Packing firms with short runs need a mobile palletizing cell: a six-axis collaborative arm that moves cartons between two pallets, with no fence. Work shifts between lines every few weeks, so a forklift must be able to carry the cell to another bay. We are a specialist maker selling through dealers. A dealer's fitter must be able to install the cell and change an arm without special equipment.

Pallets arrive on hand trucks, sometimes out of line, and get pushed against the cell. The halls are dusty and surfaces are wiped damp. People walk past, so the arm must notice contact and slow down when someone approaches. A carton must stay held if the mains fails. One person must be able to free any axis without drive power (ISO 10218-1).

| Need | Target or limit |
|---|---|
| Volume | 100 a year |
| Payload, gripper included | 20 kg |
| Reach, shoulder centre to tool flange | 1,418 mm |
| Pallets | two EN 13698-1, 800 × 1,200 × 144 mm |
| Reference carton | 310 × 135 × 182 mm, 18 to a layer |
| Stack height with pallet | 1.2 m |
| Rate, nobody near | 5 cartons a minute |
| Tool face | ISO 9409-1-50-4-M6 |
| Floor space with pallets | 2.7 × 1.8 m |
| Cell mass, without pallets | at most 450 kg |
| Forks to pass under | 45 mm thick |
| Push from a pallet | 500 N |
| Supply | one 230 V, 16 A socket, 1.5 kW; air at 6 bar |
| Works cost | at most €45,000 |

**Design reasoning**

**The far carton on the bottom layer**

The hardest place to reach is not the top of the stack but the outer carton of the first layer. With the gripper hanging, the wrist centre (J5) sits 268 mm above the carton: 160 to the flange and 108 through the gripper. For the first layer that puts J5 at 144 + 182 + 268 = 594 mm. For a 1.2 m stack with 100 mm of approach it is 1,568 mm. The middle is 1,081, so I put the shoulder axis at 1,083 mm. A lifting column would only pay for taller stacks.

The links are 710 and 540 mm, with 150 sideways at the wrist and 160 to the flange: √((710 + 540 + 160)² + 150²) = 1,418 mm. At the first layer this leaves a horizontal radius of 1,160 mm.

An arm behind the pallets is the first alternative. Even with the pallets touching each other and the arm's 200 mm riser, the far carton would be about 1,390 mm away. So the arm stands between them, 650 mm behind their front edge, on a cabinet 434 mm wide. The pallets are 700 mm apart. I shift the stack 23 mm toward the arm, and the farthest carton centre is then at 1,117 mm.

**A narrow cabinet that must not tip**

The arm stretched sideways is the tipping case. I estimate 23 kg beyond the shoulder, centred 0.75 m out, and the payload acts at 1.518 m. About the feet at 195 mm, that is 20 × 1.323 + 23 × 0.555 = 39 kg m. The other 383 kg give 383 × 0.195 = 75 kg m, a static factor of 1.9. The mass therefore belongs low down: a 12 mm steel floor plate and two 19 kg ballast plates.

The frame is welded from 40 × 40 × 5 mm tube. Under the arm a 150 × 150 × 5 mm tube runs from the floor plate to a 15 mm plate under the deck. The arm's 467 N m turns its top by 467,000 × 669 / (210,000 × 10.2 million) = 0.00015 rad, or 0.2 mm at full reach. An 80 mm tube of the same wall would give 1.5 mm. Holes for deck, riser and panels are drilled after welding, because the frame pulls.

Panels are 2 mm sheet, laser-cut and, at the cabinet's two ends, bent, so they need no tools of their own. The deck is 20 mm aluminium. A turned riser on it carries the arm on two dowels, one in a hole and one in a slot, so a dealer can put an arm back in the same place.

Each pallet runs along a stainless guide; two outriggers carry both guides. The guides and the flares at their entry are 6 mm thick. At 500 N on a flare's tip, 216 mm from the weld, both see 108,000 / 810 = 133 MPa; 4 mm would see 300 and yield. The stops behind the pallets are folded from 4 mm.

**Torque inside a 156 mm barrel**

| Joint | Static need, N m | Rated / peak, N m |
|---|---|---|
| J1 | none, axis upright | 216 / 372 |
| J2 | 20 × 9.81 × 1.518 + 23 × 9.81 × 0.75 = 467 | 520 / 700 |
| J3 | 20 × 9.81 × 0.808 + about 50 for the arm = 208 | 216 / 372 |
| J4 | 20 × 9.81 × 0.307 + about 6 = 66 | 98 / 157 |
| J5 | 20 × 9.81 × 0.268 + about 6 = 59 | 64 / 120 |
| J6 | small, load centred | 42 / 70 |

The rating is the lesser of gear and motor. On J2 the motor decides: 5 N m × 160 × 0.65 = 520.

All joints have a frameless motor, a strain wave gear and crossed rollers on one axis, with a hollow middle. Closed gear units are simplest to fit, and J1, J4, J5 and J6 have them. J2 needs size 40. The size 32 unit is already 147 mm across, and scaled up it would be about 184, too wide for the barrel. So J2 and J3 get cup component sets in housings of our own, 149 and 130 mm across. That costs more parts and a careful build from the output bearing back. J2's spring-applied brake holds 5 × 160 = 800 N m. That is over the drive's 700 N m peak, so it stops a moving arm only in a fault. Even then it overloads the drive, and about the feet 800 − 43 × 9.81 × 0.195 = 718 N m meet only 733. A weaker brake is needed: 3.5 N m would hold 560.

To notice contact I could read motor current, but a gear with 0.65 efficiency hides too much in friction. Each output therefore drives its link through a spoked aluminium torque sensor.

The upper arm stands about 210 mm to one side, so the forearm folds past it. Its waist is about 105 mm across with 5 mm walls. In bending, 467,000 / (π × 50² × 5) is only 12 MPa, so stiffness and what sand will fill set the wall. The links are A356 sand castings, milled at the joints. Dies for them would not be repaid at 100 a year, and the shoulder alone would need a 17 kg block if milled from solid. The rounded covers are printed in nylon powder for the same reason. The cost limit decides both.

**Wires through the joints, air outside**

With amplifiers in the cabinet, fifteen motor phases would have to pass J1. I put a driver board in each joint instead, so only 72 V, earth, a bus and the brake release cores run from board to board. Guard tubes have 17 mm bores on J1 to J4 and 10 mm on J5 and J6. An 8 mm air tube can't share those last two, so it runs outside in straps, with loops at shoulder and wrist.

A battery module and a hand-held station release one brake at a time, without mains or controller. The controller, safety relay, scanner, screen and buttons are bought.

**Holding cardboard**

Clamps need gaps between cartons; suction doesn't. A foam pad with 28 openings of 24 mm holds 28 × 452 mm² × 0.063 MPa = 797 N, against about 180 N for an 18 kg carton. That is with every opening sealed and the arm at rest; leaks through the card and fast swings are to be tested. Behind each opening a 0.6 mm hole limits the leak when cardboard doesn't cover it. The ejector is normally open, so it keeps sucking when the mains fails, but only while air pressure lasts.

**Build and service**

The frame is welded, drilled and coated, then gets ballast, feet, outriggers and electrics. Panels, door and guides follow, then deck, riser and console. Each drive is built on the bench. The arm goes up joint by joint, with the harness threaded as it grows; then come covers, gripper and air tube. The service door starts 180 mm above the floor, so it opens over an empty pallet but not past a loaded one.

**Check against the brief**

- Volume, 100 a year: castings, printed covers and bent sheet suit it.
- Payload, 20 kg: met statically at every joint with the gripper hanging. With the tool level and the load at the foam's face, J3 has only 4% in hand and J5 8%, both on estimated arm weights, so that position isn't shown until the parts are weighed. A full carton held sideways, centred 91 mm further out, asks about 224 N m of J3 and 75 of J5, over their ratings but under their peaks, so it may only pass through that position. J1's bearing carries an estimated 480 N m of tilt, where catalogues allow about 580 for its size; to be tested. J2's 700 N m peak would overload it, so the controller must limit J2 until the tilt stays below 580, or J1 needs a larger bearing.
- Reach: met, 1,418 mm.
- Pallets and 18 cartons a layer: met for this pattern. A carton turned lengthwise and flush with the outer corner would be at 1,190 mm, out of reach on the first layer with the gripper level.
- Stack, 1.2 m: the arm's length allows 1.39 m at the farthest carton. Clearance between arm and stack is to be tested.
- Rate: two 206° swings at 80°/s take about 5.8 s with starts and stops; dips and gripping take about 5 s. That makes some 10.8 s against 12 at full speed. But the one scanner looks forward, and the swings pass the rear. Where it can't see, the arm runs at collaborative speed, so the rate is missed; the time at full speed is to be tested. One more on the cabinet's rear would not see past the pallets to the cell's sides, so two more safety scanners must stand at the outer ends of the pallet stops, each watching the rear and one side; then the arm can keep full speed with nobody near. What the stacks hide from all three, and how pallets are kept off them, has to be worked out, and they add cost.
- Tool face: met, four M6 on a 50 mm circle, with a 31.5 mm pilot and a 6 mm dowel hole.
- Floor space: met as drawn, 2.40 × about 1.61 m. Scanners 108 mm wide beyond both stops make it 2.40 + 2 × 0.108 = 2.62 m; with their plugs, that is to be checked against the 2.7.
- Mass: about 406 kg by estimate, which leaves 44 for the reservoir and the two added scanners; to be weighed.
- Forks: met, 54 mm free under the frame. The guides come off, and the forks enter from the side, between the outriggers and the side feet. These stand 620 mm from the cabinet's middle, near the rails' ends. At 435 mm the forks would have to pass outside them, at least 900 mm apart, and the truck would need a wide carriage. As it is, 677 mm between the forks is enough. With forks 120 mm wide that makes 917 mm overall, which suits an ordinary carriage of about 1,000 mm.
- Push, 500 N: flare and guide 133 MPa at their weld; stop 500 × 825 / 9,000 = 46 MPa in plain bending at its screws; all below yield, which is about 210 MPa for the stainless steel. A 4 mm guide would see 300 MPa at that weld without help from its folded edges, which is over yield, so the guides are folded from 6 mm like the flares. They have no lip, as one of 22 mm would be too short to fold in that thickness. Each weighs 12.0 kg; in 4 mm with a lip it would be 8.8. The welded joint is to be tested, as is a rolling pallet's impact.
- Supply: controller 1,200 W plus 24 V supply 240 W makes 1,440 W, or about 1,470 with that supply's losses; met as a continuous load. For up to a second the drives can draw 72 V × 30 A = 2.2 kW, which is over the 1.5 kW but within the socket's 16 A. Whether the 1.5 kW allows such peaks is still to be asked of the buyer; if not, the controller must cap them. Air enters through a 6 bar filter regulator; the vacuum that the ejector reaches behind it is to be measured.
- Held carton: missed. On mains failure the carton is held only while air pressure lasts. Loss of air is to be tested. A hall's compressor stops with the mains, so a ventable reservoir behind a check valve must feed the ejector until the carton has been lowered with the release station; its size has to be worked out.
- Axis release: provided for every axis; to be tested with a loaded arm.
- Contact and approach: torque sensors and scanner provided; to be tested.
- Arm change: missed. It takes only four M8 screws, two dowels, three plugs and the air tube, but there are about 41 kg to lift; to be tested. One fitter can't safely lift that, so the arm needs a lifting eye for a sling from the forklift; its place and the casting under it have to be worked out. This eye, the reservoir, the two added scanners and J2's weaker brake aren't drawn yet, and all of them must be made before release.
- Installation: a forklift sets the cell down, and feet, guides and stops need only spanners and hex keys; to be tried by a fitter.
- Dust and damp wiping: lip seals at the joints and gaskets under the covers; to be tested.
- Works cost: not costed; a priced parts list, additions included, must be set against the €45,000 before release. Sand castings, printed covers, folded sheet and bought controls serve it.

design.py (build123d, millimetres) builds the pieces and their assembly, and ends with product, the parts list, where each made piece names the folder of its shop programs. Its other words: bodies: what moves as one, the first standing still; joins: how the copies of a body hold; joints: a tree, each at 0 in the pose drawn; stops: copies that meet at the end of a range; couples: gears, screws, belts and cables; cables: drawn only; order: each copy with the way it comes from, and how far; show: about six seconds of the product at work; beside: lies by the product; yearly: how many are made in a year; spec: the ratings, loads, sizes and flows of such a product; drives: what moves each axis; tools: tool points with their payload. Part 1 of 6:

FILE: design.py
"""Mobile palletizing cell: a six-axis collaborative arm (20 kg, 1418 mm) with a foam vacuum gripper, on a cabinet between two Euro pallets."""

import math
from collections import defaultdict, namedtuple
from contextlib import contextmanager
from functools import cache

from build123d import *


# ---------------------------------------------------------------- general sizes
G_EIGHTH = 9.73  # ISO 228 G1/8
PITCH = {2: 0.4, 2.5: 0.45, 3: 0.5, 4: 0.7, 5: 0.8, 6: 1, 8: 1.25, G_EIGHTH: 0.907, 10: 1.5, 12: 1, 16: 1.5, 20: 1.5}  # M12 to M20 are the connectors' fine threads
CLEAR = {2: 2.4, 2.5: 2.9, 3: 3.4, 4: 4.5, 5: 5.5, 6: 6.6, 8: 9, 10: 11}
HEAD = {2: 3.8, 2.5: 4.5, 3: 5.5, 4: 7, 5: 8.5, 6: 10, 8: 13, 10: 16}  # ISO 4762
BUTTON_HEAD = {3: 5.7, 4: 7.6, 5: 9.5, 6: 10.5, 8: 14}  # ISO 7380
KEY = {2: 1.5, 2.5: 2, 3: 2.5, 4: 3, 5: 4, 6: 5, 8: 6, 10: 8}
NUT = {5: (8, 4.7), 10: (16, 8.4)}  # ISO 4032: across flats, height
FIT, SEAT_FIT, BOND, SLIDE, LEAD_IN = 0.03, 0.1, 0.05, 0.02, 0.5  # play of a turned pilot, of a pilot in a milled casting, of a bonded seat, of a floating bearing; chamfer
RELIEF = 0.3  # keeps a second face clear of the one that is to bear
SLOT_PLAY = 2  # the second of two dowels stands in a slot that is so much longer than wide
UP = (Align.CENTER, Align.CENTER, Align.MIN)

# A group of like holes. The plane lies on the face that they enter and looks out of it. thread: tapped so deep; head: counterbore (diameter, depth); sunk: countersink's diameter
Holes = namedtuple("Holes", "plane spots d depth thread head sunk reamed blind", defaults=(0, None, 0, False, False))
# A dowel's slot. The plane lies on the face that it enters, at its middle, with x along it
DowelSlot = namedtuple("DowelSlot", "plane wide depth")
# A bent sheet: one face runs through the points on the plane, the metal lies to its left, and it is drawn along the plane's normal
Sheet = namedtuple("Sheet", "plane points thick radius length")


def ring_of(radius, count, start=0):
    return [(radius * math.cos(a), radius * math.sin(a)) for a in (math.radians(start + 360 * k / count) for k in range(count))]


def four(x, y):
    return [(-x, -y), (x, -y), (x, y), (-x, y)]


def mirrored(spots):
    """The same places, seen from a plane's underside."""
    return [(x, -y) for x, y in spots]


def both(*values):
    return sorted({s * v for v in values for s in (-1, 1)})


def below(plane, z=0):
    """The plane's underside at height z, with the same x."""
    return Plane(plane.offset(z).origin, plane.x_dir, -plane.z_dir)


def tapped(plane, spots, m, thread):
    return Holes(plane, spots, m, thread + 3 * PITCH[m], thread)


def tapped_through(plane, spots, m, depth):
    return Holes(plane, spots, m, depth, depth)


def dowel_slot(plane, spot, d, depth):
    """It points through the plane's origin at the dowel opposite, so it clocks the piece and leaves the dowels' pitch free."""
    middle = plane.from_local_coords(spot)
    return DowelSlot(Plane(middle, plane.origin - middle, plane.z_dir), d + FIT, depth)


def radial(radius, z, angle):
    """The plane that touches a cylinder about Z."""
    way = Vector(1, 0, 0).rotate(Axis.Z, angle)
    return Plane(way * radius + Vector(0, 0, z), (0, 0, 1), way)


# ---------------------------------------------------------------- arm: axes and pose
ARM_Y, FOOT_Z = 650, 838  # J1 stands on the cell's middle line
SHOULDER_HEIGHT, UPPER_ARM, FOREARM, WRIST_OFFSET, FLANGE_DISTANCE = 245, 710, 540, 150, 160
HEADING, LEAN, HANG = 44.5, 51, 10.5  # arm's plane from +x; upper arm from upright; forearm from plumb
PAYLOAD, SPEEDS = 20, (80, 80, 120, 112, 90, 112)


# ---------------------------------------------------------------- arm: the drives
SCREWS_ROUND, SPOKES, TUBE_HUB = 12, 8, 8  # a joint's screw circles; the torque sensor's spokes; the cable tube's hub
SHIELD, RING_NUT, BOSS_RING, SHIM = 4, 5, 3, 0.2  # thicknesses round a cup gear
NUT_PITCH, NUT_DEPTH, NUT_SPARE, RUN_OUT = 1, 0.54, 0.3, 1.5  # a ring nut's fine thread and its depth; how much further it could go, so that it always bears on its bearing; the thread's run-out
CODE_RING, CODE_HUB, SET_SCREW = 4, 3, (2, 2.5)  # a code ring's track, the hub beside it, and the hub's set screw
READER_HIGH, READER_ANGLE, READER_PIN, WAVE_SPRING = 9, 290, (2, 6), 1.5  # the spring is 3 high when free
BRAKE_SPIGOT, GRIP_LONG = (3, 1.2), 4  # the ring that centres a brake: width, height; the harness's grip
KEEP_SCREW, DRIVE_PIN = 2.5, (3, 14)  # three screws and a pin make one unit of reducer and motor housing
CARRIER_PILOT, CARRIER_PLATE, BOARD_GAP, CARRIER_BOSS, CARRIER_POST, CARRIER_CORNER = 2, 2.5, 3, 6, 6.4, 6.5
LEG, LEG_SCREW = (-5.5, 14.5), 9  # a carrier leg's flanks and its screw, sideways from the board's screw


class Drive:
    """A joint's drive along Z: z = 0 is the motor housing's flange, the output looks up, and motor, brake, encoder and board hang below."""
    grade = ""

    def __init__(self, **sizes):
        vars(self).update(sizes)
        self.lay_out_gear()
        self.wall_z = self.stack_z - self.stack - self.coil - 2  # the motor housing's end wall
        self.back_z = self.wall_z - WAVE_SPRING - self.bearing[2]
        self.brake_z = self.back_z - self.brake_long
        self.foot_z, self.floor_z = self.back_z + CARRIER_PILOT, self.brake_z - READER_HIGH - 0.5  # the board carrier's feet and floor
        self.board_z = self.floor_z - CARRIER_PLATE - BOARD_GAP
        self.grip_z = self.board_z - CARRIER_BOSS
        self.tube_z = self.floor_z - CODE_HUB - self.tube_bearing[2]  # the cable tube's free end, and its bearing
        self.rim_z = self.out_z + self.sensor_thick  # the face that the next link is screwed to
        self.flange_z = self.rim_z + self.link_flange
        self.spigot_z = self.mouth_z - 5
        self.tail = self.bearing[0] - 0.5
        self.flats = self.tail - 1
        self.rated = min(round(self.torque * self.ratio * self.efficiency), self.average)  # the lesser of motor and gear


class UnitDrive(Drive):
    """Its gear is a closed hollow-shaft unit, with the output bearing in it."""
    cup, seat_count = False, SCREWS_ROUND

    def lay_out_gear(self):
        self.tag, self.seat_z, self.ring_r, self.pilot = str(self.size), -self.can_flange, self.od / 2 + 12, self.shaft + 8
        self.input_z = self.out_z + 1 - self.length
        self.stack_z = self.input_z - 4  # upper end of the laminations
        self.hub_z = self.out_z - 3 + RELIEF + TUBE_HUB


class CupDrive(Drive):
    """Its gear is a cup component set in a housing of its own, which leaves room for a larger size in the same barrel."""
    cup, seat_z, input_z, stack_z, front_z = True, 0, SHIELD + 0.3, -15.5, -5.5

    def lay_out_gear(self):
        self.tag, self.ring_r = f"cup {self.size}", self.od / 2 + 5
        self.spline_z = SHIELD + self.spline[1]  # the circular spline's upper face
        self.boss_z = self.spline_z + self.cup_long
        self.roller_z = self.boss_z + 1 + RING_NUT
        self.hub_z = self.out_z = self.roller_z + self.roller[2] + RING_NUT
        self.hub = self.input_z - self.stack_z + self.stack - 3


MOTOR_100, MOTOR_85 = dict(stator=100, coil=6, gap_d=75, rotor=62, can_wall=3), dict(stator=85, coil=5.5, gap_d=63, rotor=51, can_wall=2.5)
# tube: diameter, wall; tube_bearing: bore, diameter, width, inner ring; bundle: the harness's diameter, with power_d that of one pole's cores
BOARD_86 = dict(brake=66, brake_pcd=58, brake_screw=3, board=86, board_hole=31, board_pcd=75, lead_r=37.5, lead_hole=6.5, plug_r=28, plug_high=17.6,
                tube=(20, 1.5), tube_bearing=(20, 27, 4, 22.4), bundle=9, power_d=3.2)
BOARD_66 = dict(brake=44, brake_pcd=37, brake_screw=2.5, board=66, board_hole=22, board_pcd=53, lead_r=26, lead_hole=4.5, plug_r=21.5, plug_high=10,
                tube=(12, 1), tube_bearing=(12, 18, 4, 14.2), bundle=8, power_d=2.2)
TAIL_30, TAIL_25 = dict(bearing=(30, 42, 7), inner_ring=34, **BOARD_86), dict(bearing=(25, 37, 7), inner_ring=28.8, **BOARD_86)
TAIL_17 = dict(bearing=(17, 26, 5), inner_ring=19.9, brake_long=11, brake_torque=0.7, **BOARD_66)
# average and peak: what the drive bears at its output, N m; torque: the motor's, all day
LARGE = UnitDrive(size=32, ratio=160, average=216, peak=372, efficiency=0.65, od=147, flange=11, pcd=132, screw=5, body=115, deep=32.5, out_z=25, length=65.5, bore=36, shaft=44, out_d=97, out_pcd=72, out_screw=5,
                  in_d=54, in_pcd=45, in_screw=4, stack=15, torque=2.4, can=122, can_flange=6, seat=16, hub=19, brake_long=19, brake_torque=3.5, **MOTOR_100, **TAIL_30,
                  sensor=130, sensor_thick=13, spokes=(43, 51), sensor_pcd=116, link_screw=6, link_flange=9, link_bore=96, mouth_z=22,
                  screws=dict(seat=25, keep=16, output=16, hub=12, rotor=25, brake=25, carrier=25, link=20), grams=dict(case=3060, output=900, input=400, stator=505, rotor=177, brake=330, disc=45))
MEDIUM = UnitDrive(size=25, ratio=100, average=108, peak=157, efficiency=0.7, od=115, flange=9, pcd=102, screw=4, body=90, deep=27.5, out_z=21, length=55.5, bore=29, shaft=35, out_d=76, out_pcd=57, out_screw=4,
                   in_d=42, in_pcd=35.5, in_screw=3, stack=13, torque=1.4, can=94, can_flange=5, seat=14, hub=19, brake_long=14, brake_torque=2.2, **MOTOR_85, **TAIL_25,
                   sensor=104, sensor_thick=12, spokes=(34, 41), sensor_pcd=92, link_screw=5, link_flange=8, link_bore=76, mouth_z=19,
                   screws=dict(seat=20, keep=12, output=12, hub=12, rotor=25, brake=20, carrier=20, link=16), grams=dict(case=1428, output=420, input=200, stator=332, rotor=120, brake=250, disc=35))
COMPACT = UnitDrive(size=20, grade="high torque, ", ratio=160, average=64, peak=120, efficiency=0.65, od=90, flange=7, pcd=84, screw=3, body=74, deep=25.5, out_z=19, length=51.5, bore=21, shaft=26, out_d=62, out_pcd=46,
                    out_screw=4, in_d=34, in_pcd=27.5, in_screw=3, stator=70, stack=10, coil=5, gap_d=51, rotor=40, torque=0.75, can=78, can_flange=4, can_wall=2.5, seat=10, hub=15, **TAIL_17,
                    sensor=80, sensor_thick=11, spokes=(28, 33), sensor_pcd=72, link_screw=4, link_flange=6, link_bore=58, mouth_z=16,
                    screws=dict(seat=16, keep=10, output=12, hub=10, rotor=20, brake=16, carrier=20, link=14), grams=dict(case=938, output=276, input=120, stator=180, rotor=70, brake=85, disc=14))
SMALL = UnitDrive(size=17, grade="high torque, ", ratio=120, average=51, peak=70, efficiency=0.7, od=84, flange=7, pcd=74, screw=3, body=64, deep=28.5, out_z=20, length=56.5, bore=19, shaft=24, out_d=54, out_pcd=40,
                  out_screw=3, in_d=32, in_pcd=25.5, in_screw=3, stator=60, stack=10, coil=4.5, gap_d=43, rotor=33, torque=0.5, can=68, can_flange=4, can_wall=2.5, seat=10, hub=15, **TAIL_17,
                  sensor=74, sensor_thick=10, spokes=(24, 29), sensor_pcd=66, link_screw=4, link_flange=6, link_bore=52, mouth_z=16,
                  screws=dict(seat=16, keep=10, output=10, hub=10, rotor=20, brake=16, carrier=20, link=14), grams=dict(case=680, output=200, input=120, stator=138, rotor=54, brake=85, disc=14))
# spline: diameter, width, screw circle; boss: diameter, bore, screw circle; roller: bore, diameter, width, rollers' circle; front: bore, diameter, width, inner ring
CUP_40 = CupDrive(size=40, grade="high torque, ", ratio=160, average=586, peak=700, efficiency=0.65, spline=(135, 17, 120), teeth_d=101.6, cup_long=28.6, boss=(64, 32, 50), gear_screw=6, roller=(80, 120, 16, 99),
                  front=(50, 65, 7, 55.5), od=149, flange=27, pcd=142, screw=4, seat_count=24, bore=32, in_pcd=42, in_screw=4, stack=33, torque=5, can=131, can_flange=5, seat=14, brake_long=30, brake_torque=5,
                  **MOTOR_100, **TAIL_30, sensor=134, sensor_thick=13, spokes=(46, 54), sensor_pcd=120, link_screw=6, link_flange=9, link_bore=100, mouth_z=39,
                  screws=dict(seat=35, spline=35, boss=20, rotor=60, brake=35, carrier=35, link=20), grams=dict(spline=850, flexspline=340, wave=510, outer=402, inner=298, stator=880, rotor=345, brake=540, disc=55))
CUP_32 = CupDrive(size=32, ratio=160, average=216, peak=372, efficiency=0.65, spline=(110, 14, 100), teeth_d=81.28, cup_long=23.8, boss=(52, 26, 40), gear_screw=5, roller=(70, 100, 13, 84), front=(45, 58, 7, 49.5),
                  od=130, flange=22, pcd=122, screw=4, seat_count=12, bore=26, in_pcd=36, in_screw=4, stack=23, torque=2.4, can=110, can_flange=5, seat=14, brake_long=19, brake_torque=3.5, **MOTOR_85, **TAIL_25,
                  sensor=114, sensor_thick=12, spokes=(39, 45), sensor_pcd=100, link_screw=5, link_flange=8, link_bore=84, mouth_z=53,
                  screws=dict(seat=30, spline=30, boss=20, rotor=45, brake=25, carrier=25, link=16), grams=dict(spline=445, flexspline=178, wave=267, outer=200, inner=150, stator=461, rotor=191, brake=340, disc=40))
TRIPOD = 60  # first of the three brake screws, from the encoder head
POWER_PLUGS = {"power in": 60, "power out": 95, "wrist": 25}  # angles round the board
PLUG_ANGLES = {**POWER_PLUGS, "gauge": 337, "bus in": 304, "bus out": 268, "motor": 180, "winding": 212, "encoder": READER_ANGLE, "brake": 328, "release in": 41, "release out": 77.5}
BOARD_THICK, SIGNAL_PLUG_HIGH, SERVO_VOLTS, BUS_D, GAUGE_D, RELEASE_D = 1.6, 6, 72, 3.5, 1.6, 1.7
STANDOFF, CLIP_WIDE, CLIP_SIDE, LEAD_CLIP = 10, 8, 9, (5, 3.2, 2)  # the harness clip's post, band and offset; the gauge lead's clip: square, height, height of its eye
SEAL = (2.5, 4)  # section of a joint's lip seal
CLOCK_PIN = (3, 10)  # clocks a drive in its seat, and a link on its torque sensor
SEAM = 0.5

# ---------------------------------------------------------------- arm: links
# Each link lies in its own XY plane, which is its casting's parting; X is the direction of J2. A row is an oval section: outer point, inner point, half width.
STOCK, GASKET, COVER_WALL = 2, 0.85, 2.5  # machining stock; a 1 mm gasket as squeezed
Cover = namedtuple("Cover", "plane spots screw")
Link = namedtuple("Link", "name rows wall mouths covers marks", defaults=((),))  # marks: the planes of the dimples that a joint is set to zero by
Mouth = namedtuple("Mouth", "plane drive kind")


def corner(centre, radius, crotch, blend, start, end, half=None):
    """Rows round a bend: the outside is an arc about the centre, the inside a blend about the crotch."""
    ways = [Vector(1, 0).rotate(Axis.Z, start + (end - start) * k / 6) for k in range(7)]
    return [(centre[0] + radius * w.X, centre[1] + radius * w.Y, crotch[0] + blend * w.X, crotch[1] + blend * w.Y, half or radius) for w in ways]


def facing(x, y, angle, turn=90):
    """A plane square to XY that looks along the angle; its x lies in XY, so far round from there."""
    return Plane((x, y, 0), Vector(1, 0).rotate(Axis.Z, angle + turn), Vector(1, 0).rotate(Axis.Z, angle))


def paired(*spots):
    return [(s, w) for s, half in spots for w in both(half)]


J1_SEAT, J2_SEAT, J3_SEAT, J4_SEAT, J5_SEAT, J6_SEAT = 135, 84.5, 153.5, 107, 62, 76  # each reducer's seat, along its axis
SKIRT_Z, BAND_Z, BAND_D = -11, 52, 122  # the shoulder's skirt over the J1 drive; the band over the forearm's screws
SLEEVE_D, SLEEVE_SCREW, BAND_SCREW_Z = 114, 5, 45
SLEEVE_HOLE = (9.4, 8.2)  # drilled and tapped so deep, short of the torque sensor's windows
SHOULDER = Link("Shoulder", ((-78, -123, 78, -123, 78), (-78, -90, 78, -108, 78), (-78, -40, 78, -96, 78), (-78, 10, 78, -88, 78), *corner((-50, 50), 28, (86, -86), 8, 180, 90, 78)[::2],
                             (-10, 78, 88, -78, 78), (40, 78, 96, -78, 78), (90, 78, 108, -78, 78), (125.5, 78, 125.5, -78, 78)), 5,
                (Mouth(facing(0, J1_SEAT - SHOULDER_HEIGHT, 90, -90), LARGE, "skirt"), Mouth(facing(J2_SEAT, 0, 0, -90), CUP_40, "seat")),
                (Cover(facing(-4, 4, 135, -90), paired((-81, 36), (0, 69), (81, 36)), 4),), tuple(Plane(Pos(111, 0, 0) * Rot(-a, 0, 0)).offset(78) for a in (0, 54)))
UPPER = Link("Upper arm", ((116.5, -78, 116.5, 78, 78), (165, -78, 123, 78, 78), *corner((213, 0), 78, (131, 94), 16, -90, 8), (284, 60, 149, 110, 76), (275, 130, 153, 150, 68), (267, 220, 155, 220, 60),
                           (262, 330, 156, 330, 55), (263, 450, 158, 450, 53), (268, 560, 159, 555, 54), (277, 640, 158, 605, 61), *corner((216, 710), 70, (137, 620), 20, -6, 90),
                           (160, 780, 118, 640, 70), (98.5, 780, 98.5, 640, 70)), 5,
             (Mouth(facing(J2_SEAT, 0, 0, -90), CUP_40, "flange"), Mouth(facing(J3_SEAT, UPPER_ARM, 180), CUP_32, "seat")),
             (Cover(facing(236, 0, -23), paired((-75, 0), (-36, 58), (50, 55), (98, 0)), 4), Cover(facing(236, UPPER_ARM, 23), paired((-88, 0), (-43, 49), (35, 49), (66, 0)), 4)))
ELBOW = Link("Elbow", ((-62, -128, 62, -128, 62), (-65, -70, 63, -104, 64), *corner((0, 0), 70, (77, -84), 14, 180, 90), (55, 70, 90, -70, 70), (107.5, 70, 107.5, -70, 70)), 5,
             (Mouth(facing(J3_SEAT, 0, 180), CUP_32, "flange"), Mouth(facing(0, -J4_SEAT, -90), MEDIUM, "seat")),
             (Cover(facing(-3, 3, 135, -90), paired((-68, 30), (0, 60), (72, 31)), 4),))
FORE = Link("Forearm", ((-60, 421, 60, 421, 60), (-60, 380, 60, 380, 60), (-52, 300, 52, 300, 52), (-48, 200, 48, 200, 48), (-49, 110, 48, 120, 49), (-51, 50, 49, 80, 50),
                        *corner((0, 0), 51, (63, 62.5), 14, 180, 270), (40, -49.5, 71, 48.5, 49), (80, -48.5, 80, 48.5, 48.5)), 4.5,
            (Mouth(facing(0, FOREARM - J4_SEAT, -90), MEDIUM, "sleeve"), Mouth(facing(J5_SEAT, 0, 0), COMPACT, "seat")),
            (Cover(facing(-5, -5, 225, -90), paired((-16, 42.5), (34, 34)), 3),), (Plane((60, 4, 48.5)),))
WRIST = Link("Wrist", ((-79, 48.5, -79, -48.5, 48.5), (-45, 51.5, -68, -48.5, 50.5), *corner((0, 0), 56, (-59, -59.5), 11, 95, -4), (51, -42, -47.5, -67, 50), (47, -74, -47, -74, 47)), 4.5,
             (Mouth(facing(J5_SEAT - WRIST_OFFSET, 0, 0), COMPACT, "flange"), Mouth(facing(0, -J6_SEAT, -90, -90), SMALL, "face")),
             (Cover(facing(-3, -3, 45, -90), paired((-70, 0), (-13, 47), (49, 30)), 3),))

BASE_FOOT, BASE_D, BASE_BORE, BASE_NECK_Z, FOOT_THICK = 190, 150, 138, 90, 14
FOOT_SPOTS, FOOT_DOWELS, FOOT_DOWEL = ring_of(85, 4, 45), ring_of(85, 2), (8, 24)
BASE_MOUTH = Mouth(facing(0, J1_SEAT, 90, -90), LARGE, "face")
PAD = facing(80, 54, 0)  # the connector box's pad
PAD_D, PAD_WINDOW, BOX, BOX_SCREWS, SIDE_SOCKET_Z = 64, 40, (62, 66, 32), four(19, 18), 13
SOCKETS = {"power": (Plane.XY.offset(BOX[2]), 20, 50), "bus": (Plane((0, -BOX[1] / 2, SIDE_SOCKET_Z), (0, 0, -1), (0, -1, 0)), 12, 24), "release": (Plane((0, BOX[1] / 2, SIDE_SOCKET_Z), (1, 0, 0), (0, 1, 0)), 16, 40)}
LIGHT_RING = (156, 33.5)
FLANGE_D, FLANGE_RING_Z, FLANGE_JOINT_Z, FLANGE_SOCKET_Z = 90, 18, 73, 56
FLANGE_Z = FLANGE_DISTANCE - J6_SEAT
FLANGE_SCREWS = ring_of(41, 6, 30)
ISO_PILOT, ISO_BOSS, ISO_SPOTS, ISO_DOWEL = 31.5, 63, ring_of(25, 4, 45), (0, 25)  # ISO 9409-1-50-4-M6
# A strap lies round its link on a plane, and its eye leads the air tube
Strap = namedtuple("Strap", "link plane wide eye slant", defaults=(0,))
STRAPS = {"Lower": Strap(UPPER, facing(213, 170, 90, -90), 28, (63.5, -18.5), 35), "Upper": Strap(UPPER, facing(210, 384, 90, -90), 14, (-28.5, -54)),
          "Elbow": Strap(ELBOW, facing(92, 0, 0), 12, (72.5, 26.5)), "Forearm": Strap(FORE, facing(0, 184, 90, -90), 14, (-48, 27.5))}
AIR_TUBE = 8

# ---------------------------------------------------------------- gripper: z runs from the tool flange to the carton
GRIPPER = (144, 268, 16)  # plate: across, along, corner
PLATE_Z, PLATE_THICK, CHAMBER, GRIPPER_RIM, ISLAND = 80, 10, 7, 13, 52
SIEVE_THICK, FOAM, SUCKER = 3, (130, 254, 15), 24
SIEVE_HOLE, SIEVE_CONE = 0.6, 3
GRIP_Z = PLATE_Z + PLATE_THICK + SIEVE_THICK + FOAM[2]
SUCTION_SPOTS = [(x, y) for x in both(15, 45) for y in both(15, 45, 75, 105) if math.hypot(x, y) > 40]
COLUMN, COLUMN_SPOTS, COLUMN_DOWELS, COLUMN_DOWEL = 36, ring_of(12, 4, 45), ring_of(12, 2), (4, 16)
SHELL_ROWS = [(80, 144, 268, 16), (66, 143, 264, 20), (54, 139, 232, 28), (36, 130, 190, 36), (20, 114, 152, 42), (8, 80, 92, 38)]  # z, across, along, corner
SHELL_SCREWS, SHELL_SEAM, SHELL_SPINE, SHELL_VENT = four(52, 127), 0.6, (11, -95), (-103, 57, 24, 5)  # spine: half width, front end; the ejector's vent: y, z, length, height
BUMPER, BUMPER_ROOM = (156, 280, PLATE_Z, 98), (0.4, 1)  # room round the plate, across and along; an elastic glue fills it
EJECTOR, EJECTOR_AT, EJECTOR_SCREWS = (56, 70, 20), (4, -70), [(-16, -90), (24, -48)]
AIR_PORT, SIGNAL_PORT = (18, -95), (-8, -66)

# ---------------------------------------------------------------- cabinet: y is counted from its middle
CABINET_Y, HALF_WIDTH, HALF_LENGTH, BEVEL = 520, 217, 705, 33
PANEL, PANEL_Z, DECK_Z, DECK_THICK, DECK_OVER = 2, 55, 750, 20, 7
DECK_TOP = DECK_Z + DECK_THICK
TUBE, TUBE_WALL, FRAME_Z = 40, 5, 54  # the welded frame
FRAME_X, END_POST, MID_POST = HALF_WIDTH - PANEL - TUBE / 2, 650, 170
INSIDE_X = FRAME_X - TUBE / 2
TOP_RAIL_Z, BOTTOM_RAIL_Z, SIDE_RAIL_Z = DECK_Z - TUBE / 2, FRAME_Z + TUBE / 2, (157, 597)
POST_Z, SIDE_RAIL_Y = (TOP_RAIL_Z + BOTTOM_RAIL_Z) / 2, (MID_POST - END_POST) / 2
TOP_SCREWS, BOTTOM_SCREWS, RAIL_SCREWS = both(108, 324, 540), both(76, 358, 574), both(85, 250)
POST_SCREWS = (-225, 0, 210, 295)  # from a post's middle; the end panels take the lower three, and on the hinge post the upper hinge stands for the third
DECK_SCREWS, PLATE_SCREWS = both(0, 590), both(130)
SIDE_FEET, FRONT_FEET = both(620), [(x, -684) for x in both(102)]  # a truck's forks pass between the side feet and the outriggers
PANEL_END = END_POST - TUBE / 2  # where the end panels' flanges meet the side panels
FLOOR_THICK, FLOOR_HALF, BALLAST, BALLAST_Y, BALLAST_SCREWS = 12, 701, (320, 380, 20), (-330, 430), four(130, 160)
FLOOR_TOP = FRAME_Z + FLOOR_THICK
MAINS_AT, AIR_AT, SENSOR_GLANDS = (145, 655), (110, 655), [(x, 655) for x in both(70)]  # in the floor
PEDESTAL, PEDESTAL_WALL, PEDESTAL_TOP = 150, 5, (240, 15)
PEDESTAL_Y = ARM_Y - CABINET_Y
RISER, RISER_WAIST, RISER_BORE, RISER_WELL, RISER_FLANGE, RISER_SPOTS, RISER_SINK = 200, 130, 40, (72, 20), 18, ring_of(48, 6), 28  # J1's harness loops into its well
RISER_DOWELS, RISER_DOWEL, RISER_SLOT_DEEP = ring_of(48, 2, 30), (8, 45), 14  # pressed into the pedestal plate, they pass clear through the deck
MAT, AIR_HOLE = (192, 200, 5), (86, -88)  # from the arm's axis
ENTRY, DECK_ENTRIES = 50, {"Arm": (0, -75), "Console": (0, -270), "Pendant": (-90, 290)}
ENTRY_CABLES = {"Arm": ((0, 10), (14, 7), (-14, 5)), "Console": ((-9, 8), (9, 7)), "Pendant": ((0, 7),)}  # x and diameter of each
FRAME_CLEAR = 6.6  # leaves an M5 screw 0.8 each way in a sheet that goes on the welded frame
WINDOW, WINDOW_Z, WINDOW_SCREWS = (58, 188), 446, [(x, 405) for x in both(126)]
STATUS_BOARD, STATUS_Z, STATUS_DEEP, STATUS_SPOTS, STATUS_LAMPS = (50, 90), 405, 36, [(0, -38), (0, 38)], [(x, y) for x in both(13) for y in (-26, 6)]
SCANNER_SCREWS, SCANNER_BUTTON = [(y, 14) for y in both(24)], (-34, 17)  # on each of its sides, and beside its display
SCANNER, SCANNER_Z, SCANNER_SPOTS, SCANNER_FEET, SCANNER_GROMMET = (100, 104, 96), 40, [(x, z) for x in both(32) for z in (90, 120)], [(x, 0) for x in both(30)], (165, 97)
CONTROLLER, CONTROLLER_Y, CONTROLLER_Z, CONTROLLER_PROUD = (277, 410, 370), -423, 205, 13  # depth, width, height
SHELF_Z, SHELF_THICK = SIDE_RAIL_Z[0] + TUBE / 2, 3
CONTROLLER_SPOTS = [(-60, CONTROLLER_Y + y) for y in both(150)] + [(x, CONTROLLER_Y + 217) for x in (0, 130)]
DOOR_Y, DOOR_Z, DOOR_GAP = (208, 627), (180, 716), 3
DOOR_LAP, DOOR_STOP_THICK, DOOR_SEAL, SEAL_GAP, DOOR_TUBE = 10, 5, (8, 4.5), 3, (20, 2)  # the stop frame behind the door, its foam seal as sold and as squeezed, and its stiffeners
DOORWAY_Y, DOORWAY_Z = (DOOR_Y[0] + DOOR_LAP, DOOR_Y[1] - DOOR_LAP), (DOOR_Z[0] + DOOR_LAP, TOP_RAIL_Z - TUBE / 2 - DOOR_LAP)
DOOR_POST_Y, DOOR_RAIL_LONG, DOOR_RAIL_Z = 270, 305, (DOORWAY_Z[0] + DOOR_TUBE[0], DOORWAY_Z[1] - DOOR_TUBE[0])
STOP_BACK = PANEL + SEAL_GAP + DOOR_STOP_THICK  # from the door's face to where the lock's cam bears
HINGE, HINGE_Z, HINGE_THICK, HINGE_SCREWS = (40, 31), (232, 612), 8, both(10)
HINGE_Y = DOOR_Y[1] + DOOR_GAP / 2
HINGE_REACH = END_POST - HINGE_Y
LOCK_AT, PANEL_BORE = (235, 450), 22.3
ELECTRIC_Z, DIN_Z, DIN_LONG, DIN_SCREWS = (215, 690), (590, 400), 400, both(0, 180)
ELECTRIC_Y = (MID_POST + END_POST) / 2
# Units on the DIN rails: rail, place along it, width, height, depth
UNITS = {"Mains terminals": (0, 185, 24, 60, 48), "Circuit breaker": (0, 150, 36, 85, 70), "Terminal row": (0, 70, 116, 60, 48), "Contactor": (0, -15, 45, 85, 90), "Power supply": (0, -85, 60, 125, 120),
         "Safety relay": (0, -150, 23, 100, 115), "Brake release module": (1, 130, 70, 125, 110), "Encoder battery": (1, 45, 45, 90, 60), "Computer": (1, -40, 80, 130, 120), "Router": (1, -130, 45, 110, 95)}
VENT, FAN_AT, OUTLET_AT, SWITCH_AT = 125, (-50, 580), (50, 260), (110, 620)  # rear panel
AIR_UNIT, AIR_UNIT_AT, AIR_UNIT_SCREWS, AIR_UNIT_PORT = (110, 40, 48), (-81, 430), [(x, 0) for x in both(40)], (64, -30, 28)  # outside the rear panel; its inlet is at -x
RELEASE_MAGNET = (50, 4)  # let into the station's back
RELEASE_STATION, RELEASE_AT, REAR_GLANDS = (70, 120, 45), (100, 450), [(-41, 365), (150, 365)]  # the glands grip the pressure switch's lead and the station's
LOCK_WASHER, LUG_THICK, LUG_LONG, EARTH_Z, STUD = 0.6, 0.8, 18, 640, 5
EARTH_AT = {"plate": (END_POST - 60, 260), "side": (20, EARTH_Z), "front": (0, 105), "rear": (160, EARTH_Z), "door": (560, 560), "deck": (-90, 400)}
CLINCH = {4: (5.4, 7.9, 2), 6: (8.7, 11, 4)}  # self-clinching nuts: shank, body, height

# ---------------------------------------------------------------- pallet guides
OUTRIGGER, OUTRIGGER_Y, OUTRIGGER_SCREWS, END_THICK, STOP_THICK = (250, 42), (-235, 192), four(100, 80), 8, 4  # outriggers and stops are folded from one thickness; the outriggers end above the bend in the guides
GUIDE_X, GUIDE_HIGH, GUIDE_WIDE, GUIDE_THICK, GUIDE_Y = 344, 135, 45, 6, (-562, 667)
GUIDE_SCREWS, GUIDE_SCREW_Z, GUIDE_SLOT, GUIDE_END = both(70), 30, 12, 16  # the slots let the guides lie on the floor when the cell is levelled; the end plate bears 1200 N m
FLARE, FLARE_ANGLE, FLARE_THICK = (30, 190), 30, 6
STOP_X, STOP_FLANGE, STOP_FOOT, STOP_HIGH, STOP_SPOTS = (225, 413, 1200), 60, 90, 140, [(x, z) for x in (248, 282, 325) for z in (28, 107)]
SENSOR_Z, SENSOR_BACK = 70, 1  # the sensor's face lies behind the face that a pallet strikes
DUCT, DUCT_X, DUCT_Y = (78, 50), 160, (760, 1815)

# ---------------------------------------------------------------- console
PANE_GAP = 1.5
SCREEN, SCREEN_GLASS, SCREEN_LEAN, SCREEN_AT = (390, 258, 40), (344, 194), 26, (-610, 818)  # at: the front face's lower edge
VESA = four(50, 50)  # VESA 100
FOOT_PLATE, FOOT_PLATE_Y, STAND_WIDE, STAND_SCREWS = (330, 200, 20), -420, 150, [(x, y) for x in both(50) for y in (-440, -400)]
BRACKET_THICK, HEAVY_BRACKET = 3, 5  # screen and scanner stand on the heavy ones, which bear a lean and a kick
NAME_PLATE, NAME_Y, NAME_LEAN, CONSOLE_Y, CONSOLE_SCREWS = (244, 84), -688, 18, -615, [(x, -630) for x in both(90)]
BAR_SLOPE, BAR_Y, BAR_HALF, BAR_DEEP = 40, -719, 190, 86
BUTTON_BOX, BUTTON_X, STOP_BOX, STOP_BOX_X, BOX_BASE, BOX_Y = (285, 80, 60), -46.5, (85, 80, 60), 143, 26, -44
BUTTON_PITCH, BUTTONS, STOP_STROKE = 40, ("White", "Red", "Red", "Green", "Yellow", "Blue"), 4
PENDANT, PENDANT_Y, PENDANT_AT, CRADLE_SCREWS = (260, 180, 20), 460, (96, DECK_TOP + 1.2), [(-45, y) for y in both(70)]

# ---------------------------------------------------------------- the work
PALLET, PALLET_X = (800, 1200, 144), 750  # EN 13698-1
CARTON, CARTON_GAP = (310, 135, 182), 2.5


# ================================================================ features
def turned(profile, plane=Plane.XY, mode=Mode.ADD):
    """Revolves the outline (r, z) about the plane's normal."""
    revolve(Plane(plane.origin, plane.x_dir, -plane.y_dir) * Face(Wire.make_polygon(profile)), Axis(plane.origin, plane.z_dir), mode=mode)


def hole_profile(h):
    r, core = h.d / 2, (h.d - PITCH[h.d]) / 2 if h.thread else 0
    mouth = [(h.head[0] / 2, 1), (h.head[0] / 2, -h.head[1]), (r, -h.head[1])] if h.head else [(h.sunk / 2 + 1, 1), (r, r - h.sunk / 2)] if h.sunk else [(r, 1)]
    if 0 < h.thread < h.depth:
        return [(0, 1), *mouth, (r, -h.thread), (core, -h.thread), (core, -h.depth), (0, -h.depth - 0.36 * core)]
    return [(0, 1), *mouth, (r, -h.depth), (0, -h.depth)]


def drill(*groups):
    for h in groups:
        tool = Solid.revolve(Plane.XZ * Face(Wire.make_polygon(hole_profile(h))), 360, Axis.Z)
        add([h.plane * Pos(x, y) * tool for x, y in h.spots], mode=Mode.SUBTRACT)


def cut_slot(slot):
    with BuildSketch(slot.plane) as outline:
        SlotCenterToCenter(SLOT_PLAY, slot.wide)
    extrude(outline.sketch, slot.depth, dir=-slot.plane.z_dir, mode=Mode.SUBTRACT)


def block(x, y, z, mode=Mode.ADD):
    """A box between two values on each axis."""
    add(Pos(min(x), min(y), min(z)) * Solid.make_box(abs(x[1] - x[0]), abs(y[1] - y[0]), abs(z[1] - z[0])), mode=mode)


def pad(plane, wide, long, corner_radius, high, at=(0, 0), mode=Mode.ADD):
    """A rectangle with round corners, drawn along the plane's normal."""
    with BuildSketch(plane) as outline:
        with Locations(at):
            RectangleRounded(wide, long, corner_radius)
    extrude(outline.sketch, high, dir=plane.z_dir, mode=mode)


def hexagon(across_flats, z0, z1):
    extrude(Pos(0, 0, z0) * Face(Wire.make_polygon(ring_of(across_flats / math.sqrt(3), 6))), z1 - z0)


def fold(sheet):
    """Draws a bent sheet, with its inside radius at every bend."""
    points = [Vector(p) for p in sheet.points]
    ways = [(b - a).normalized() for a, b in zip(points, points[1:])]
    lefts = [Vector(-w.Y, w.X) for w in ways]
    far = [p + (a + b) * sheet.thick / (1 + a.dot(b)) for p, a, b in zip(points, lefts[:1] + lefts, lefts + lefts[-1:])]
    section = Face(Wire.make_polygon(points + far[::-1]))
    for near_corner, far_corner, a, b in zip(points[1:], far[1:], ways, ways[1:]):
        inside, outside = (far_corner, near_corner) if a.cross(b).Z > 0 else (near_corner, far_corner)
        section = section.fillet_2d(sheet.radius, [section.vertices().sort_by_distance(inside)[0]])
        section = section.fillet_2d(sheet.radius + sheet.thick, [section.vertices().sort_by_distance(outside)[0]])
    extrude(sheet.plane * section, sheet.length, dir=sheet.plane.z_dir)


def make_ring(outer, inner, z0, z1):
    with BuildPart() as ring:
        turned([(inner / 2, z0), (outer / 2, z0), (outer / 2, z1), (inner / 2, z1)])
    return ring.part


def even(rows, pitch=10):
    """Rows at even steps, on curves that pass through the given ones and never overshoot them."""
    steps = [(3 * math.dist(a[:2], b[:2]) + math.dist(a[2:4], b[2:4])) / 4 for a, b in zip(rows, rows[1:])]
    rates = [[(v - u) / h for u, v in zip(a, b)] for a, b, h in zip(rows, rows[1:], steps)]
    slopes = [rates[0], *([2 * p * q / (p + q) if p * q > 0 else 0 for p, q in zip(a, b)] for a, b in zip(rates, rates[1:])), rates[-1]]
    out, count = [], round(sum(steps) / pitch)
    for i in range(count + 1):
        s, k = i * sum(steps) / count, 0
        while k < len(steps) - 1 and s > steps[k]:
            s, k = s - steps[k], k + 1
        t, h = s / steps[k], steps[k]
        out.append([(1 + 2 * t) * (1 - t) ** 2 * a + t * (1 - t) ** 2 * h * p + t * t * (3 - 2 * t) * b + t * t * (t - 1) * h * q for a, b, p, q in zip(rows[k], rows[k + 1], slopes[k], slopes[k + 1])])
    return out


@cache
def hull(rows, wall=0):
    """The smooth body through a link's oval rows; with wall, the room inside it."""
    rows, net = even(rows), []
    for k, row in enumerate(rows):
        before, after, sides = rows[max(k - 1, 0)], rows[min(k + 1, len(rows) - 1)], []
        for i in (0, 2):
            point, across = Vector(row[i:i + 2]), Vector(row[2 - i:4 - i]) - Vector(row[i:i + 2])
            inward = across if k in (0, len(rows) - 1) else Vector(before[i + 1] - after[i + 1], after[i] - before[i])
            sides.append(point + inward.normalized() * math.copysign(wall, inward.dot(across)))
        middle, half = (sides[0] + sides[1]) / 2, (sides[0] - sides[1]) / 2
        net.append([middle + half * c + Vector(0, 0, (row[4] - wall) * s) for c, s in ring_of(1, 32)[:17]])
    top = Face.make_surface_from_array_of_points(net, 0.02, min_deg=3, max_deg=3)
    ends = [Face(Wire([edge, edge.mirror(Plane.XY)])) for edge in top.edges() if edge.position_at(0.5).Z > 1]
    return Solid(Shell([top, top.mirror(Plane.XY), *ends])).fix()


# ================================================================ standard parts
def make_screw(kind, m, length):
    """ISO 4762, ISO 7380 or ISO 10642."""
    r, tip, key = m / 2, 0.12 * m, KEY[m] * (1 if kind == "ISO4762" else 0.8)
    if kind == "ISO4762":
        top, head = m, [(r, 0), (HEAD[m] / 2, 0), (HEAD[m] / 2, 0.9 * m), (HEAD[m] / 2 - 0.1 * m, m)]
    elif kind == "ISO7380":
        top, head = 0.55 * m, [(r, 0), (BUTTON_HEAD[m] / 2, 0), (BUTTON_HEAD[m] / 2, 0.08 * m), (0.39 * BUTTON_HEAD[m], 0.34 * m), (0.25 * BUTTON_HEAD[m], 0.55 * m)]
    else:
        top, head = 0, [(r, -0.62 * m), (1.12 * m, 0)]
    with BuildPart() as screw:
        turned([(0, -length), (r - tip, -length), (r, tip - length), *head, (0, top)])
        with BuildSketch(Plane.XY.offset(top)):
            RegularPolygon(key / 2, 6, major_radius=False)
        extrude(amount=-0.45 * m, mode=Mode.SUBTRACT)
    return screw.part


def make_set_screw(m, length):
    """ISO 4026."""
    with BuildPart() as screw:
        turned([(0, -length), (0.38 * m, -length), (m / 2, 0.12 * m - length), (m / 2, 0), (0, 0)])
        with BuildSketch():
            RegularPolygon(0.225 * m, 6, major_radius=False)
        extrude(amount=-0.6 * m, mode=Mode.SUBTRACT)
    return screw.part


def make_nut(m, across_flats, high):
    with BuildPart() as nut:
        hexagon(across_flats, 0, high)
        Hole(m / 2)
    return nut.part


def make_lock_nut():
    """ISO 7040 M5."""
    with BuildPart() as nut:
        hexagon(NUT[5][0], 0, NUT[5][1])
        turned([(0, NUT[5][1]), (3.75, NUT[5][1]), (3.2, 6.2), (0, 6.2)])
        Hole(2.5)
    return nut.part


def make_clinch_nut(m):
    shank, body, high = CLINCH[m]
    with BuildPart() as nut:
        turned([(m / 2, -0.9), (shank / 2, -0.9), (shank / 2, 0), (body / 2, 0), (body / 2, high), (m / 2, high)])
    return nut.part


def make_clinch_stud():
    """M5 x 10, flush with the sheet's far face."""
    with BuildPart() as stud:
        turned([(0, 0), (2.5, 0), (2.5, 9.4), (1.9, 10), (0, 10)])
    return stud.part


def make_o_ring(bore, cord):
    with BuildPart() as ring:
        Torus((bore + cord) / 2, cord / 2)
    return ring.part


def make_dowel(d, length):
    with BuildPart() as dowel:
        Cylinder(d / 2, length, align=UP)
        chamfer(dowel.edges().filter_by(GeomType.CIRCLE), 0.1 * d)
    return dowel.part


def make_standoff(length):
    with BuildPart() as standoff:
        hexagon(5.5, 0, length)
        turned([(0, 0), (1.5, 0), (1.5, -5), (0, -5)])
        drill(Holes(Plane.XY.offset(length), [(0, 0)], 3, min(7, length - 1)))
    return standoff.part


def make_socket(m, shank, barrel, size=None):
    """A round connector that is screwed into a wall, with its cable's plug on it; size: its coupling thread, if that isn't m."""
    r = (size or m) / 2 + 1
    with BuildPart() as socket:
        turned([(0, -shank), (m / 2, -shank), (m / 2, 0), (r, 0), (r, barrel - 3), (r - 2, barrel), (0, barrel)])
        hexagon(2 * r + 1, 0, 4)
    return socket.part


def make_gland(bore):
    """Cable gland M16."""
    with BuildPart() as gland:
        add(make_socket(16, 8, 22))
        Hole(bore / 2)
    return gland.part


def make_grommet(hole, wall, bore):
    with BuildPart() as grommet:
        turned([(bore / 2, 2), (hole / 2 + 2, 2), (hole / 2 + 3, 0), (hole / 2, 0), (hole / 2, -wall), (hole / 2 + 1, -wall), (hole / 2, -wall - 2), (bore / 2, -wall - 2)])
    return grommet.part


def make_cable_entry(cables):
    """Split rubber entry, which seals the deck's hole and grips each cable."""
    with BuildPart() as entry:
        add(make_grommet(ENTRY, DECK_THICK, 0))
        drill(*(Holes(Plane.XY.offset(2), [(x, 0)], d, DECK_THICK + 4) for x, d in cables))
    return entry.part


# ================================================================ a joint's drive
def screw_circle(diameter):
    return ring_of(diameter / 2, SCREWS_ROUND, 180 / SCREWS_ROUND)


def seat_circle(drive):
    return ring_of(drive.pcd / 2, drive.seat_count, 180 / drive.seat_count)


def link_circle(drive):
    return screw_circle(drive.sensor_pcd)


def output_holes(drive):
    return tapped(Plane.XY.offset(drive.out_z), ring_of(drive.out_pcd / 2, SCREWS_ROUND), drive.out_screw, 2.2 * drive.out_screw)


def input_holes(drive):
    return tapped_through(below(Plane.XY, drive.input_z), ring_of(drive.in_pcd / 2, 6), drive.in_screw, drive.spline[1] - 0.3 if drive.cup else 8)


def reader_holes(drive):
    return tapped_through(below(Plane.XY, drive.brake_z), [(drive.tail / 2 + 8.5, y) for y in both(6)], 2, 5)


def reader_pin_spots(drive):
    """Two pins set the encoder head's gap, so that its screws only hold it."""
    return [(drive.tail / 2 + 8.5, y) for y in both(2.2)]


def keep_circle(drive):
    return ring_of(drive.pcd / 2, 3, 60)


def keep_screw_z(drive):
    """The spot faces under these screws leave their tips 0.5 short of the link's seat."""
    return drive.seat_z + 0.5 + drive.screws["keep"]


def plug_spot(drive, name, out=0):
    return ring_of(drive.plug_r + out if name in POWER_PLUGS else drive.lead_r, 1, PLUG_ANGLES[name])[0]


def board_circle(drive):
    return ring_of(drive.board_pcd / 2, 3)


def carrier_circle(drive):
    return ring_of(drive.board_pcd / 2, 3, math.degrees(math.asin(2 * LEG_SCREW / drive.board_pcd)))


def hub_circle(drive):
    return ring_of(drive.pilot / 2 - 3.5, 3)


def make_reducer_case(drive):
    """Hollow strain wave unit: circular spline, flexspline and the crossed roller bearing's outer ring."""
    body, hole = drive.body / 2 - FIT / 2, drive.shaft / 2 + 0.45
    with BuildPart() as case:
        turned([(drive.in_d / 2 + 0.5, -drive.deep), (body - 0.8, -drive.deep), (body, 0.8 - drive.deep), (body, 0), (drive.od / 2, 0), (drive.od / 2, drive.flange), (body, drive.flange), (body, drive.out_z - 1),
                (drive.out_d / 2 + 0.45, drive.out_z - 1), (drive.out_d / 2 + 0.45, 2), (hole, 2), (hole, drive.input_z + 10.4), (drive.in_d / 2 + 0.5, drive.input_z + 10.4)])
        flange = Plane.XY.offset(drive.flange)
        drill(Holes(flange, seat_circle(drive), CLEAR[drive.screw], drive.flange), Holes(flange, [(drive.pcd / 2, 0)], DRIVE_PIN[0] + 0.1, drive.flange),
              Holes(flange, keep_circle(drive), CLEAR[KEEP_SCREW], drive.flange, head=(HEAD[KEEP_SCREW] + 0.5, drive.flange - keep_screw_z(drive))))
    return case.part

def make_reducer_output(drive):
    with BuildPart() as disc:
        turned([(drive.shaft / 2 + 0.45, 2.3), (drive.out_d / 2, 2.3), (drive.out_d / 2, drive.out_z), (drive.pilot / 2, drive.out_z), (drive.pilot / 2, drive.out_z - 3), (drive.shaft / 2 + 0.45, drive.out_z - 3)])
        drill(output_holes(drive))
    return disc.part


def make_reducer_input(drive):
    with BuildPart() as shaft:
        turned([(drive.bore / 2, drive.input_z), (drive.in_d / 2, drive.input_z), (drive.in_d / 2, drive.input_z + 10), (drive.shaft / 2, drive.input_z + 10), (drive.shaft / 2, drive.out_z - 4), (drive.bore / 2, drive.out_z - 4)])
        drill(input_holes(drive))
    return shaft.part


# ---------------------------------------------------------------- a cup component set, and what carries it
def boss_circle(drive):
    return ring_of(drive.boss[2] / 2, 8)


def boss_thick(drive):
    return round(0.084 * drive.teeth_d, 1)


def make_circular_spline(drive):
    with BuildPart() as ring:
        add(make_ring(drive.spline[0] - FIT, 1.002 * drive.teeth_d, SHIELD, drive.spline_z))
        drill(Holes(Plane.XY.offset(drive.spline_z), screw_circle(drive.spline[2]), CLEAR[drive.gear_screw], drive.spline[1]))
    return ring.part


def make_flexspline(drive):
    r, t, top, boss, bore = 0.4965 * drive.teeth_d, 0.012 * drive.teeth_d, drive.boss_z, drive.boss[0] / 2, drive.boss[1] / 2
    with BuildPart() as cup:
        turned([(bore, top), (boss, top), (boss, top - t / 2), (r - 4 * t, top - t / 2), (r - t / 2, top - 4 * t), (r - t / 2, drive.spline_z + t), (r, drive.spline_z), (r, SHIELD), (r - 1.5 * t, SHIELD),
                (r - 1.5 * t, top - 4.5 * t), (r - 4.5 * t, top - 1.5 * t), (boss, top - 1.5 * t), (boss, top - boss_thick(drive)), (bore, top - boss_thick(drive))])
        drill(Holes(Plane.XY.offset(top), boss_circle(drive), CLEAR[drive.gear_screw], boss_thick(drive)))
    return cup.part


def make_wave_generator(drive):
    """The hollow kind, without a hub: an oval plug in its thin ball bearing."""
    with BuildPart() as plug:
        add(make_ring(0.95 * drive.teeth_d, drive.bore, drive.input_z, drive.spline_z))
        for z in (drive.input_z, drive.spline_z - 3):
            add(make_ring(0.88 * drive.teeth_d, 0.76 * drive.teeth_d, z, z + 3), mode=Mode.SUBTRACT)
        drill(input_holes(drive))
    return plug.part


def make_shaft_seal(drive):
    """Runs on the cable tube, and keeps the gear's grease from encoder and brake."""
    r, top = drive.tube[0] / 2, drive.spline_z
    with BuildPart() as seal:
        turned([(r, top), ((drive.bore - BOND) / 2, top), ((drive.bore - BOND) / 2, top - 4), (r + 1, top - 4), (r, top - 1)])
    return seal.part


def make_race(sizes, outer):
    """One ring of a bearing, from its bore, diameter, width, and the diameter at which its rings part."""
    bore, outside, wide, parting = sizes
    gap, play, far = (0.2, 0.02, outside / 2) if outer else (0, 0, bore / 2)
    r, ridge, low, high = parting / 2 + gap, parting / 2 + gap + 0.8, 0.3 * wide - play, 0.7 * wide + play
    with BuildPart() as ring:
        turned([(far, 0), (r, 0), (r, low), (ridge, low), (ridge, high), (r, high), (r, wide), (far, wide)])
    return ring.part


def gear_neck(drive):
    return drive.roller[3] / 2 + 2.5


def chamfered_ring(r, bore, high, edge):
    return [(r - edge, high), (r, high - edge), (r, edge), (r - edge, 0)], [(bore + edge, high), (bore, high - edge), (bore, edge), (bore + edge, 0)]


def nut_thread(drive, outer):
    return drive.roller[1] + 2 if outer else drive.roller[0]


def ring_nut_profile(drive, outer):
    """It clamps one ring of the output bearing, which lies under it; the other face has the holes for a pin spanner."""
    r, bore = (nut_thread(drive, True) / 2, gear_neck(drive)) if outer else (drive.roller[0] / 2 + 6, nut_thread(drive, False) / 2)
    return chamfered_ring(r, bore, RING_NUT, LEAD_IN)


def ring_nut_holes(drive, outer):
    outside, bore = ring_nut_profile(drive, outer)
    return [Holes(Plane.XY.offset(RING_NUT), ring_of((outside[1][0] + bore[1][0]) / 2, 6), 3, 3, blind=True)]


def gear_housing_profile(drive):
    top, r, flange, roller, spline = drive.out_z, (drive.sensor - SEAT_FIT) / 2, drive.od / 2, (drive.roller[1] + FIT) / 2, drive.spline[0] / 2
    major, end = nut_thread(drive, True) / 2, top - RING_NUT - NUT_SPARE
    core = major - NUT_DEPTH
    return ([(r - LEAD_IN, top), (r, top - LEAD_IN), (r, drive.flange), (flange, drive.flange), (flange, LEAD_IN), (flange - LEAD_IN, 0)],
            [(major + LEAD_IN, top), (major, top - LEAD_IN), (major, end), (core, end), (core, end - RUN_OUT), (roller, end - RUN_OUT - LEAD_IN), (roller, drive.roller_z), (gear_neck(drive), drive.roller_z),
             (gear_neck(drive), drive.spline_z), (spline, drive.spline_z), (spline, LEAD_IN), (spline + LEAD_IN, 0)])


def gear_housing_holes(drive):
    foot = below(Plane.XY)
    return [Holes(foot, seat_circle(drive), CLEAR[drive.screw], drive.flange), Holes(foot, [(drive.pcd / 2, 0)], CLOCK_PIN[0], drive.flange, reamed=True),
            tapped(below(Plane.XY, drive.spline_z), screw_circle(drive.spline[2]), drive.gear_screw, 1.5 * drive.gear_screw + 2)]


def front_thread(drive):
    return drive.front[1] + 2


def end_shield_profile(drive):
    """Closes the gear, holds the rotor's front bearing between a lip and a ring nut, and pilots the motor housing. The gear centres it as it is turned, before its screws are drawn tight.
    Where its rim reaches over the link's seat it is relieved, so that only the gear housing's foot bears there."""
    r, spigot, seat, lip_z = (drive.spline[0] - SEAT_FIT) / 2, (drive.stator + BOND - SEAT_FIT) / 2, (drive.front[1] + FIT) / 2, drive.front_z + drive.front[2]
    major, mouth, end = front_thread(drive) / 2, drive.front_z - RING_NUT, drive.front_z + NUT_SPARE
    core, rim = major - NUT_DEPTH, [(r, RELIEF), (drive.can / 2 - 0.5, RELIEF), (drive.can / 2 - 0.5, 0)] if drive.spline[0] > drive.can else [(r, 0)]
    return ([(r - LEAD_IN, SHIELD), (r, SHIELD - LEAD_IN), *rim, (spigot, 0), (spigot, -2), (spigot - LEAD_IN, -2.5), (major + 2, -2.5), (major + 2, mouth)],
            [(gear_neck(drive), SHIELD), (gear_neck(drive), SHIELD - 1), (seat - 2, SHIELD - 1), (seat - 2, lip_z), (seat, lip_z), (seat, end + RUN_OUT + LEAD_IN), (core, end + RUN_OUT), (core, end), (major, end),
             (major, mouth + LEAD_IN), (major + LEAD_IN, mouth)])


def front_nut_profile(drive):
    """Clamps the front bearing's outer ring, which lies under it, and takes the wave generator's thrust toward the motor: 400 N when J2's brake stops the arm."""
    return chamfered_ring(front_thread(drive) / 2, drive.front[1] / 2 - 3.5, RING_NUT, LEAD_IN)


def front_nut_holes(drive):
    return [Holes(Plane.XY.offset(RING_NUT), ring_of(drive.front[1] / 2 - 1.5, 6), 2, 3, blind=True)]


def spacer_profile(drive):
    """The wave generator bears on it alone, so the rotor's six screws clamp the front bearing's inner ring against its shoulder."""
    return chamfered_ring(drive.front[3] / 2 - 0.4, (drive.front[0] + SEAT_FIT) / 2, drive.input_z - drive.front_z - drive.front[2], 0.2)


def end_shield_holes(drive):
    return [Holes(Plane.XY.offset(SHIELD), screw_circle(drive.spline[2]), CLEAR[drive.gear_screw], SHIELD)]


def flat_rings(drive):
    """Diameter, bore, thickness and holes of the rings that clamp the flexspline's boss."""
    plain = lambda thick: Holes(Plane.XY.offset(thick), boss_circle(drive), CLEAR[drive.gear_screw], thick)
    return {"Boss ring": (*drive.boss[:2], BOSS_RING, plain(BOSS_RING)), "Friction shim": (drive.boss[0], drive.boss[1] + 0.4, SHIM, plain(SHIM))}


def make_flat_ring(drive, name):
    outside, bore, thick, holes = flat_rings(drive)[name]
    with BuildPart() as ring:
        add(make_ring(outside, bore, 0, thick))
        drill(holes)
    return ring.part


# ---------------------------------------------------------------- motor, brake, encoders, torque sensor and board
def make_stator(drive):
    inner, outer, top, bottom = drive.gap_d / 2, drive.stator / 2, drive.stack_z, drive.stack_z - drive.stack
    with BuildPart() as stator:
        turned([(inner, top), (inner + 1.3, top), (inner + 2.3, top + drive.coil), (outer - 3.5, top + drive.coil), (outer - 2.5, top), (outer, top),
                (outer, bottom), (outer - 2.5, bottom), (outer - 3.5, bottom - drive.coil), (inner + 2.3, bottom - drive.coil), (inner + 1.3, bottom), (inner, bottom)])
        with Locations((0, 0, bottom)):
            with PolarLocations(inner, 18):
                Box(2, 1.2, drive.stack, align=UP, mode=Mode.SUBTRACT)  # slot mouths
    return stator.part
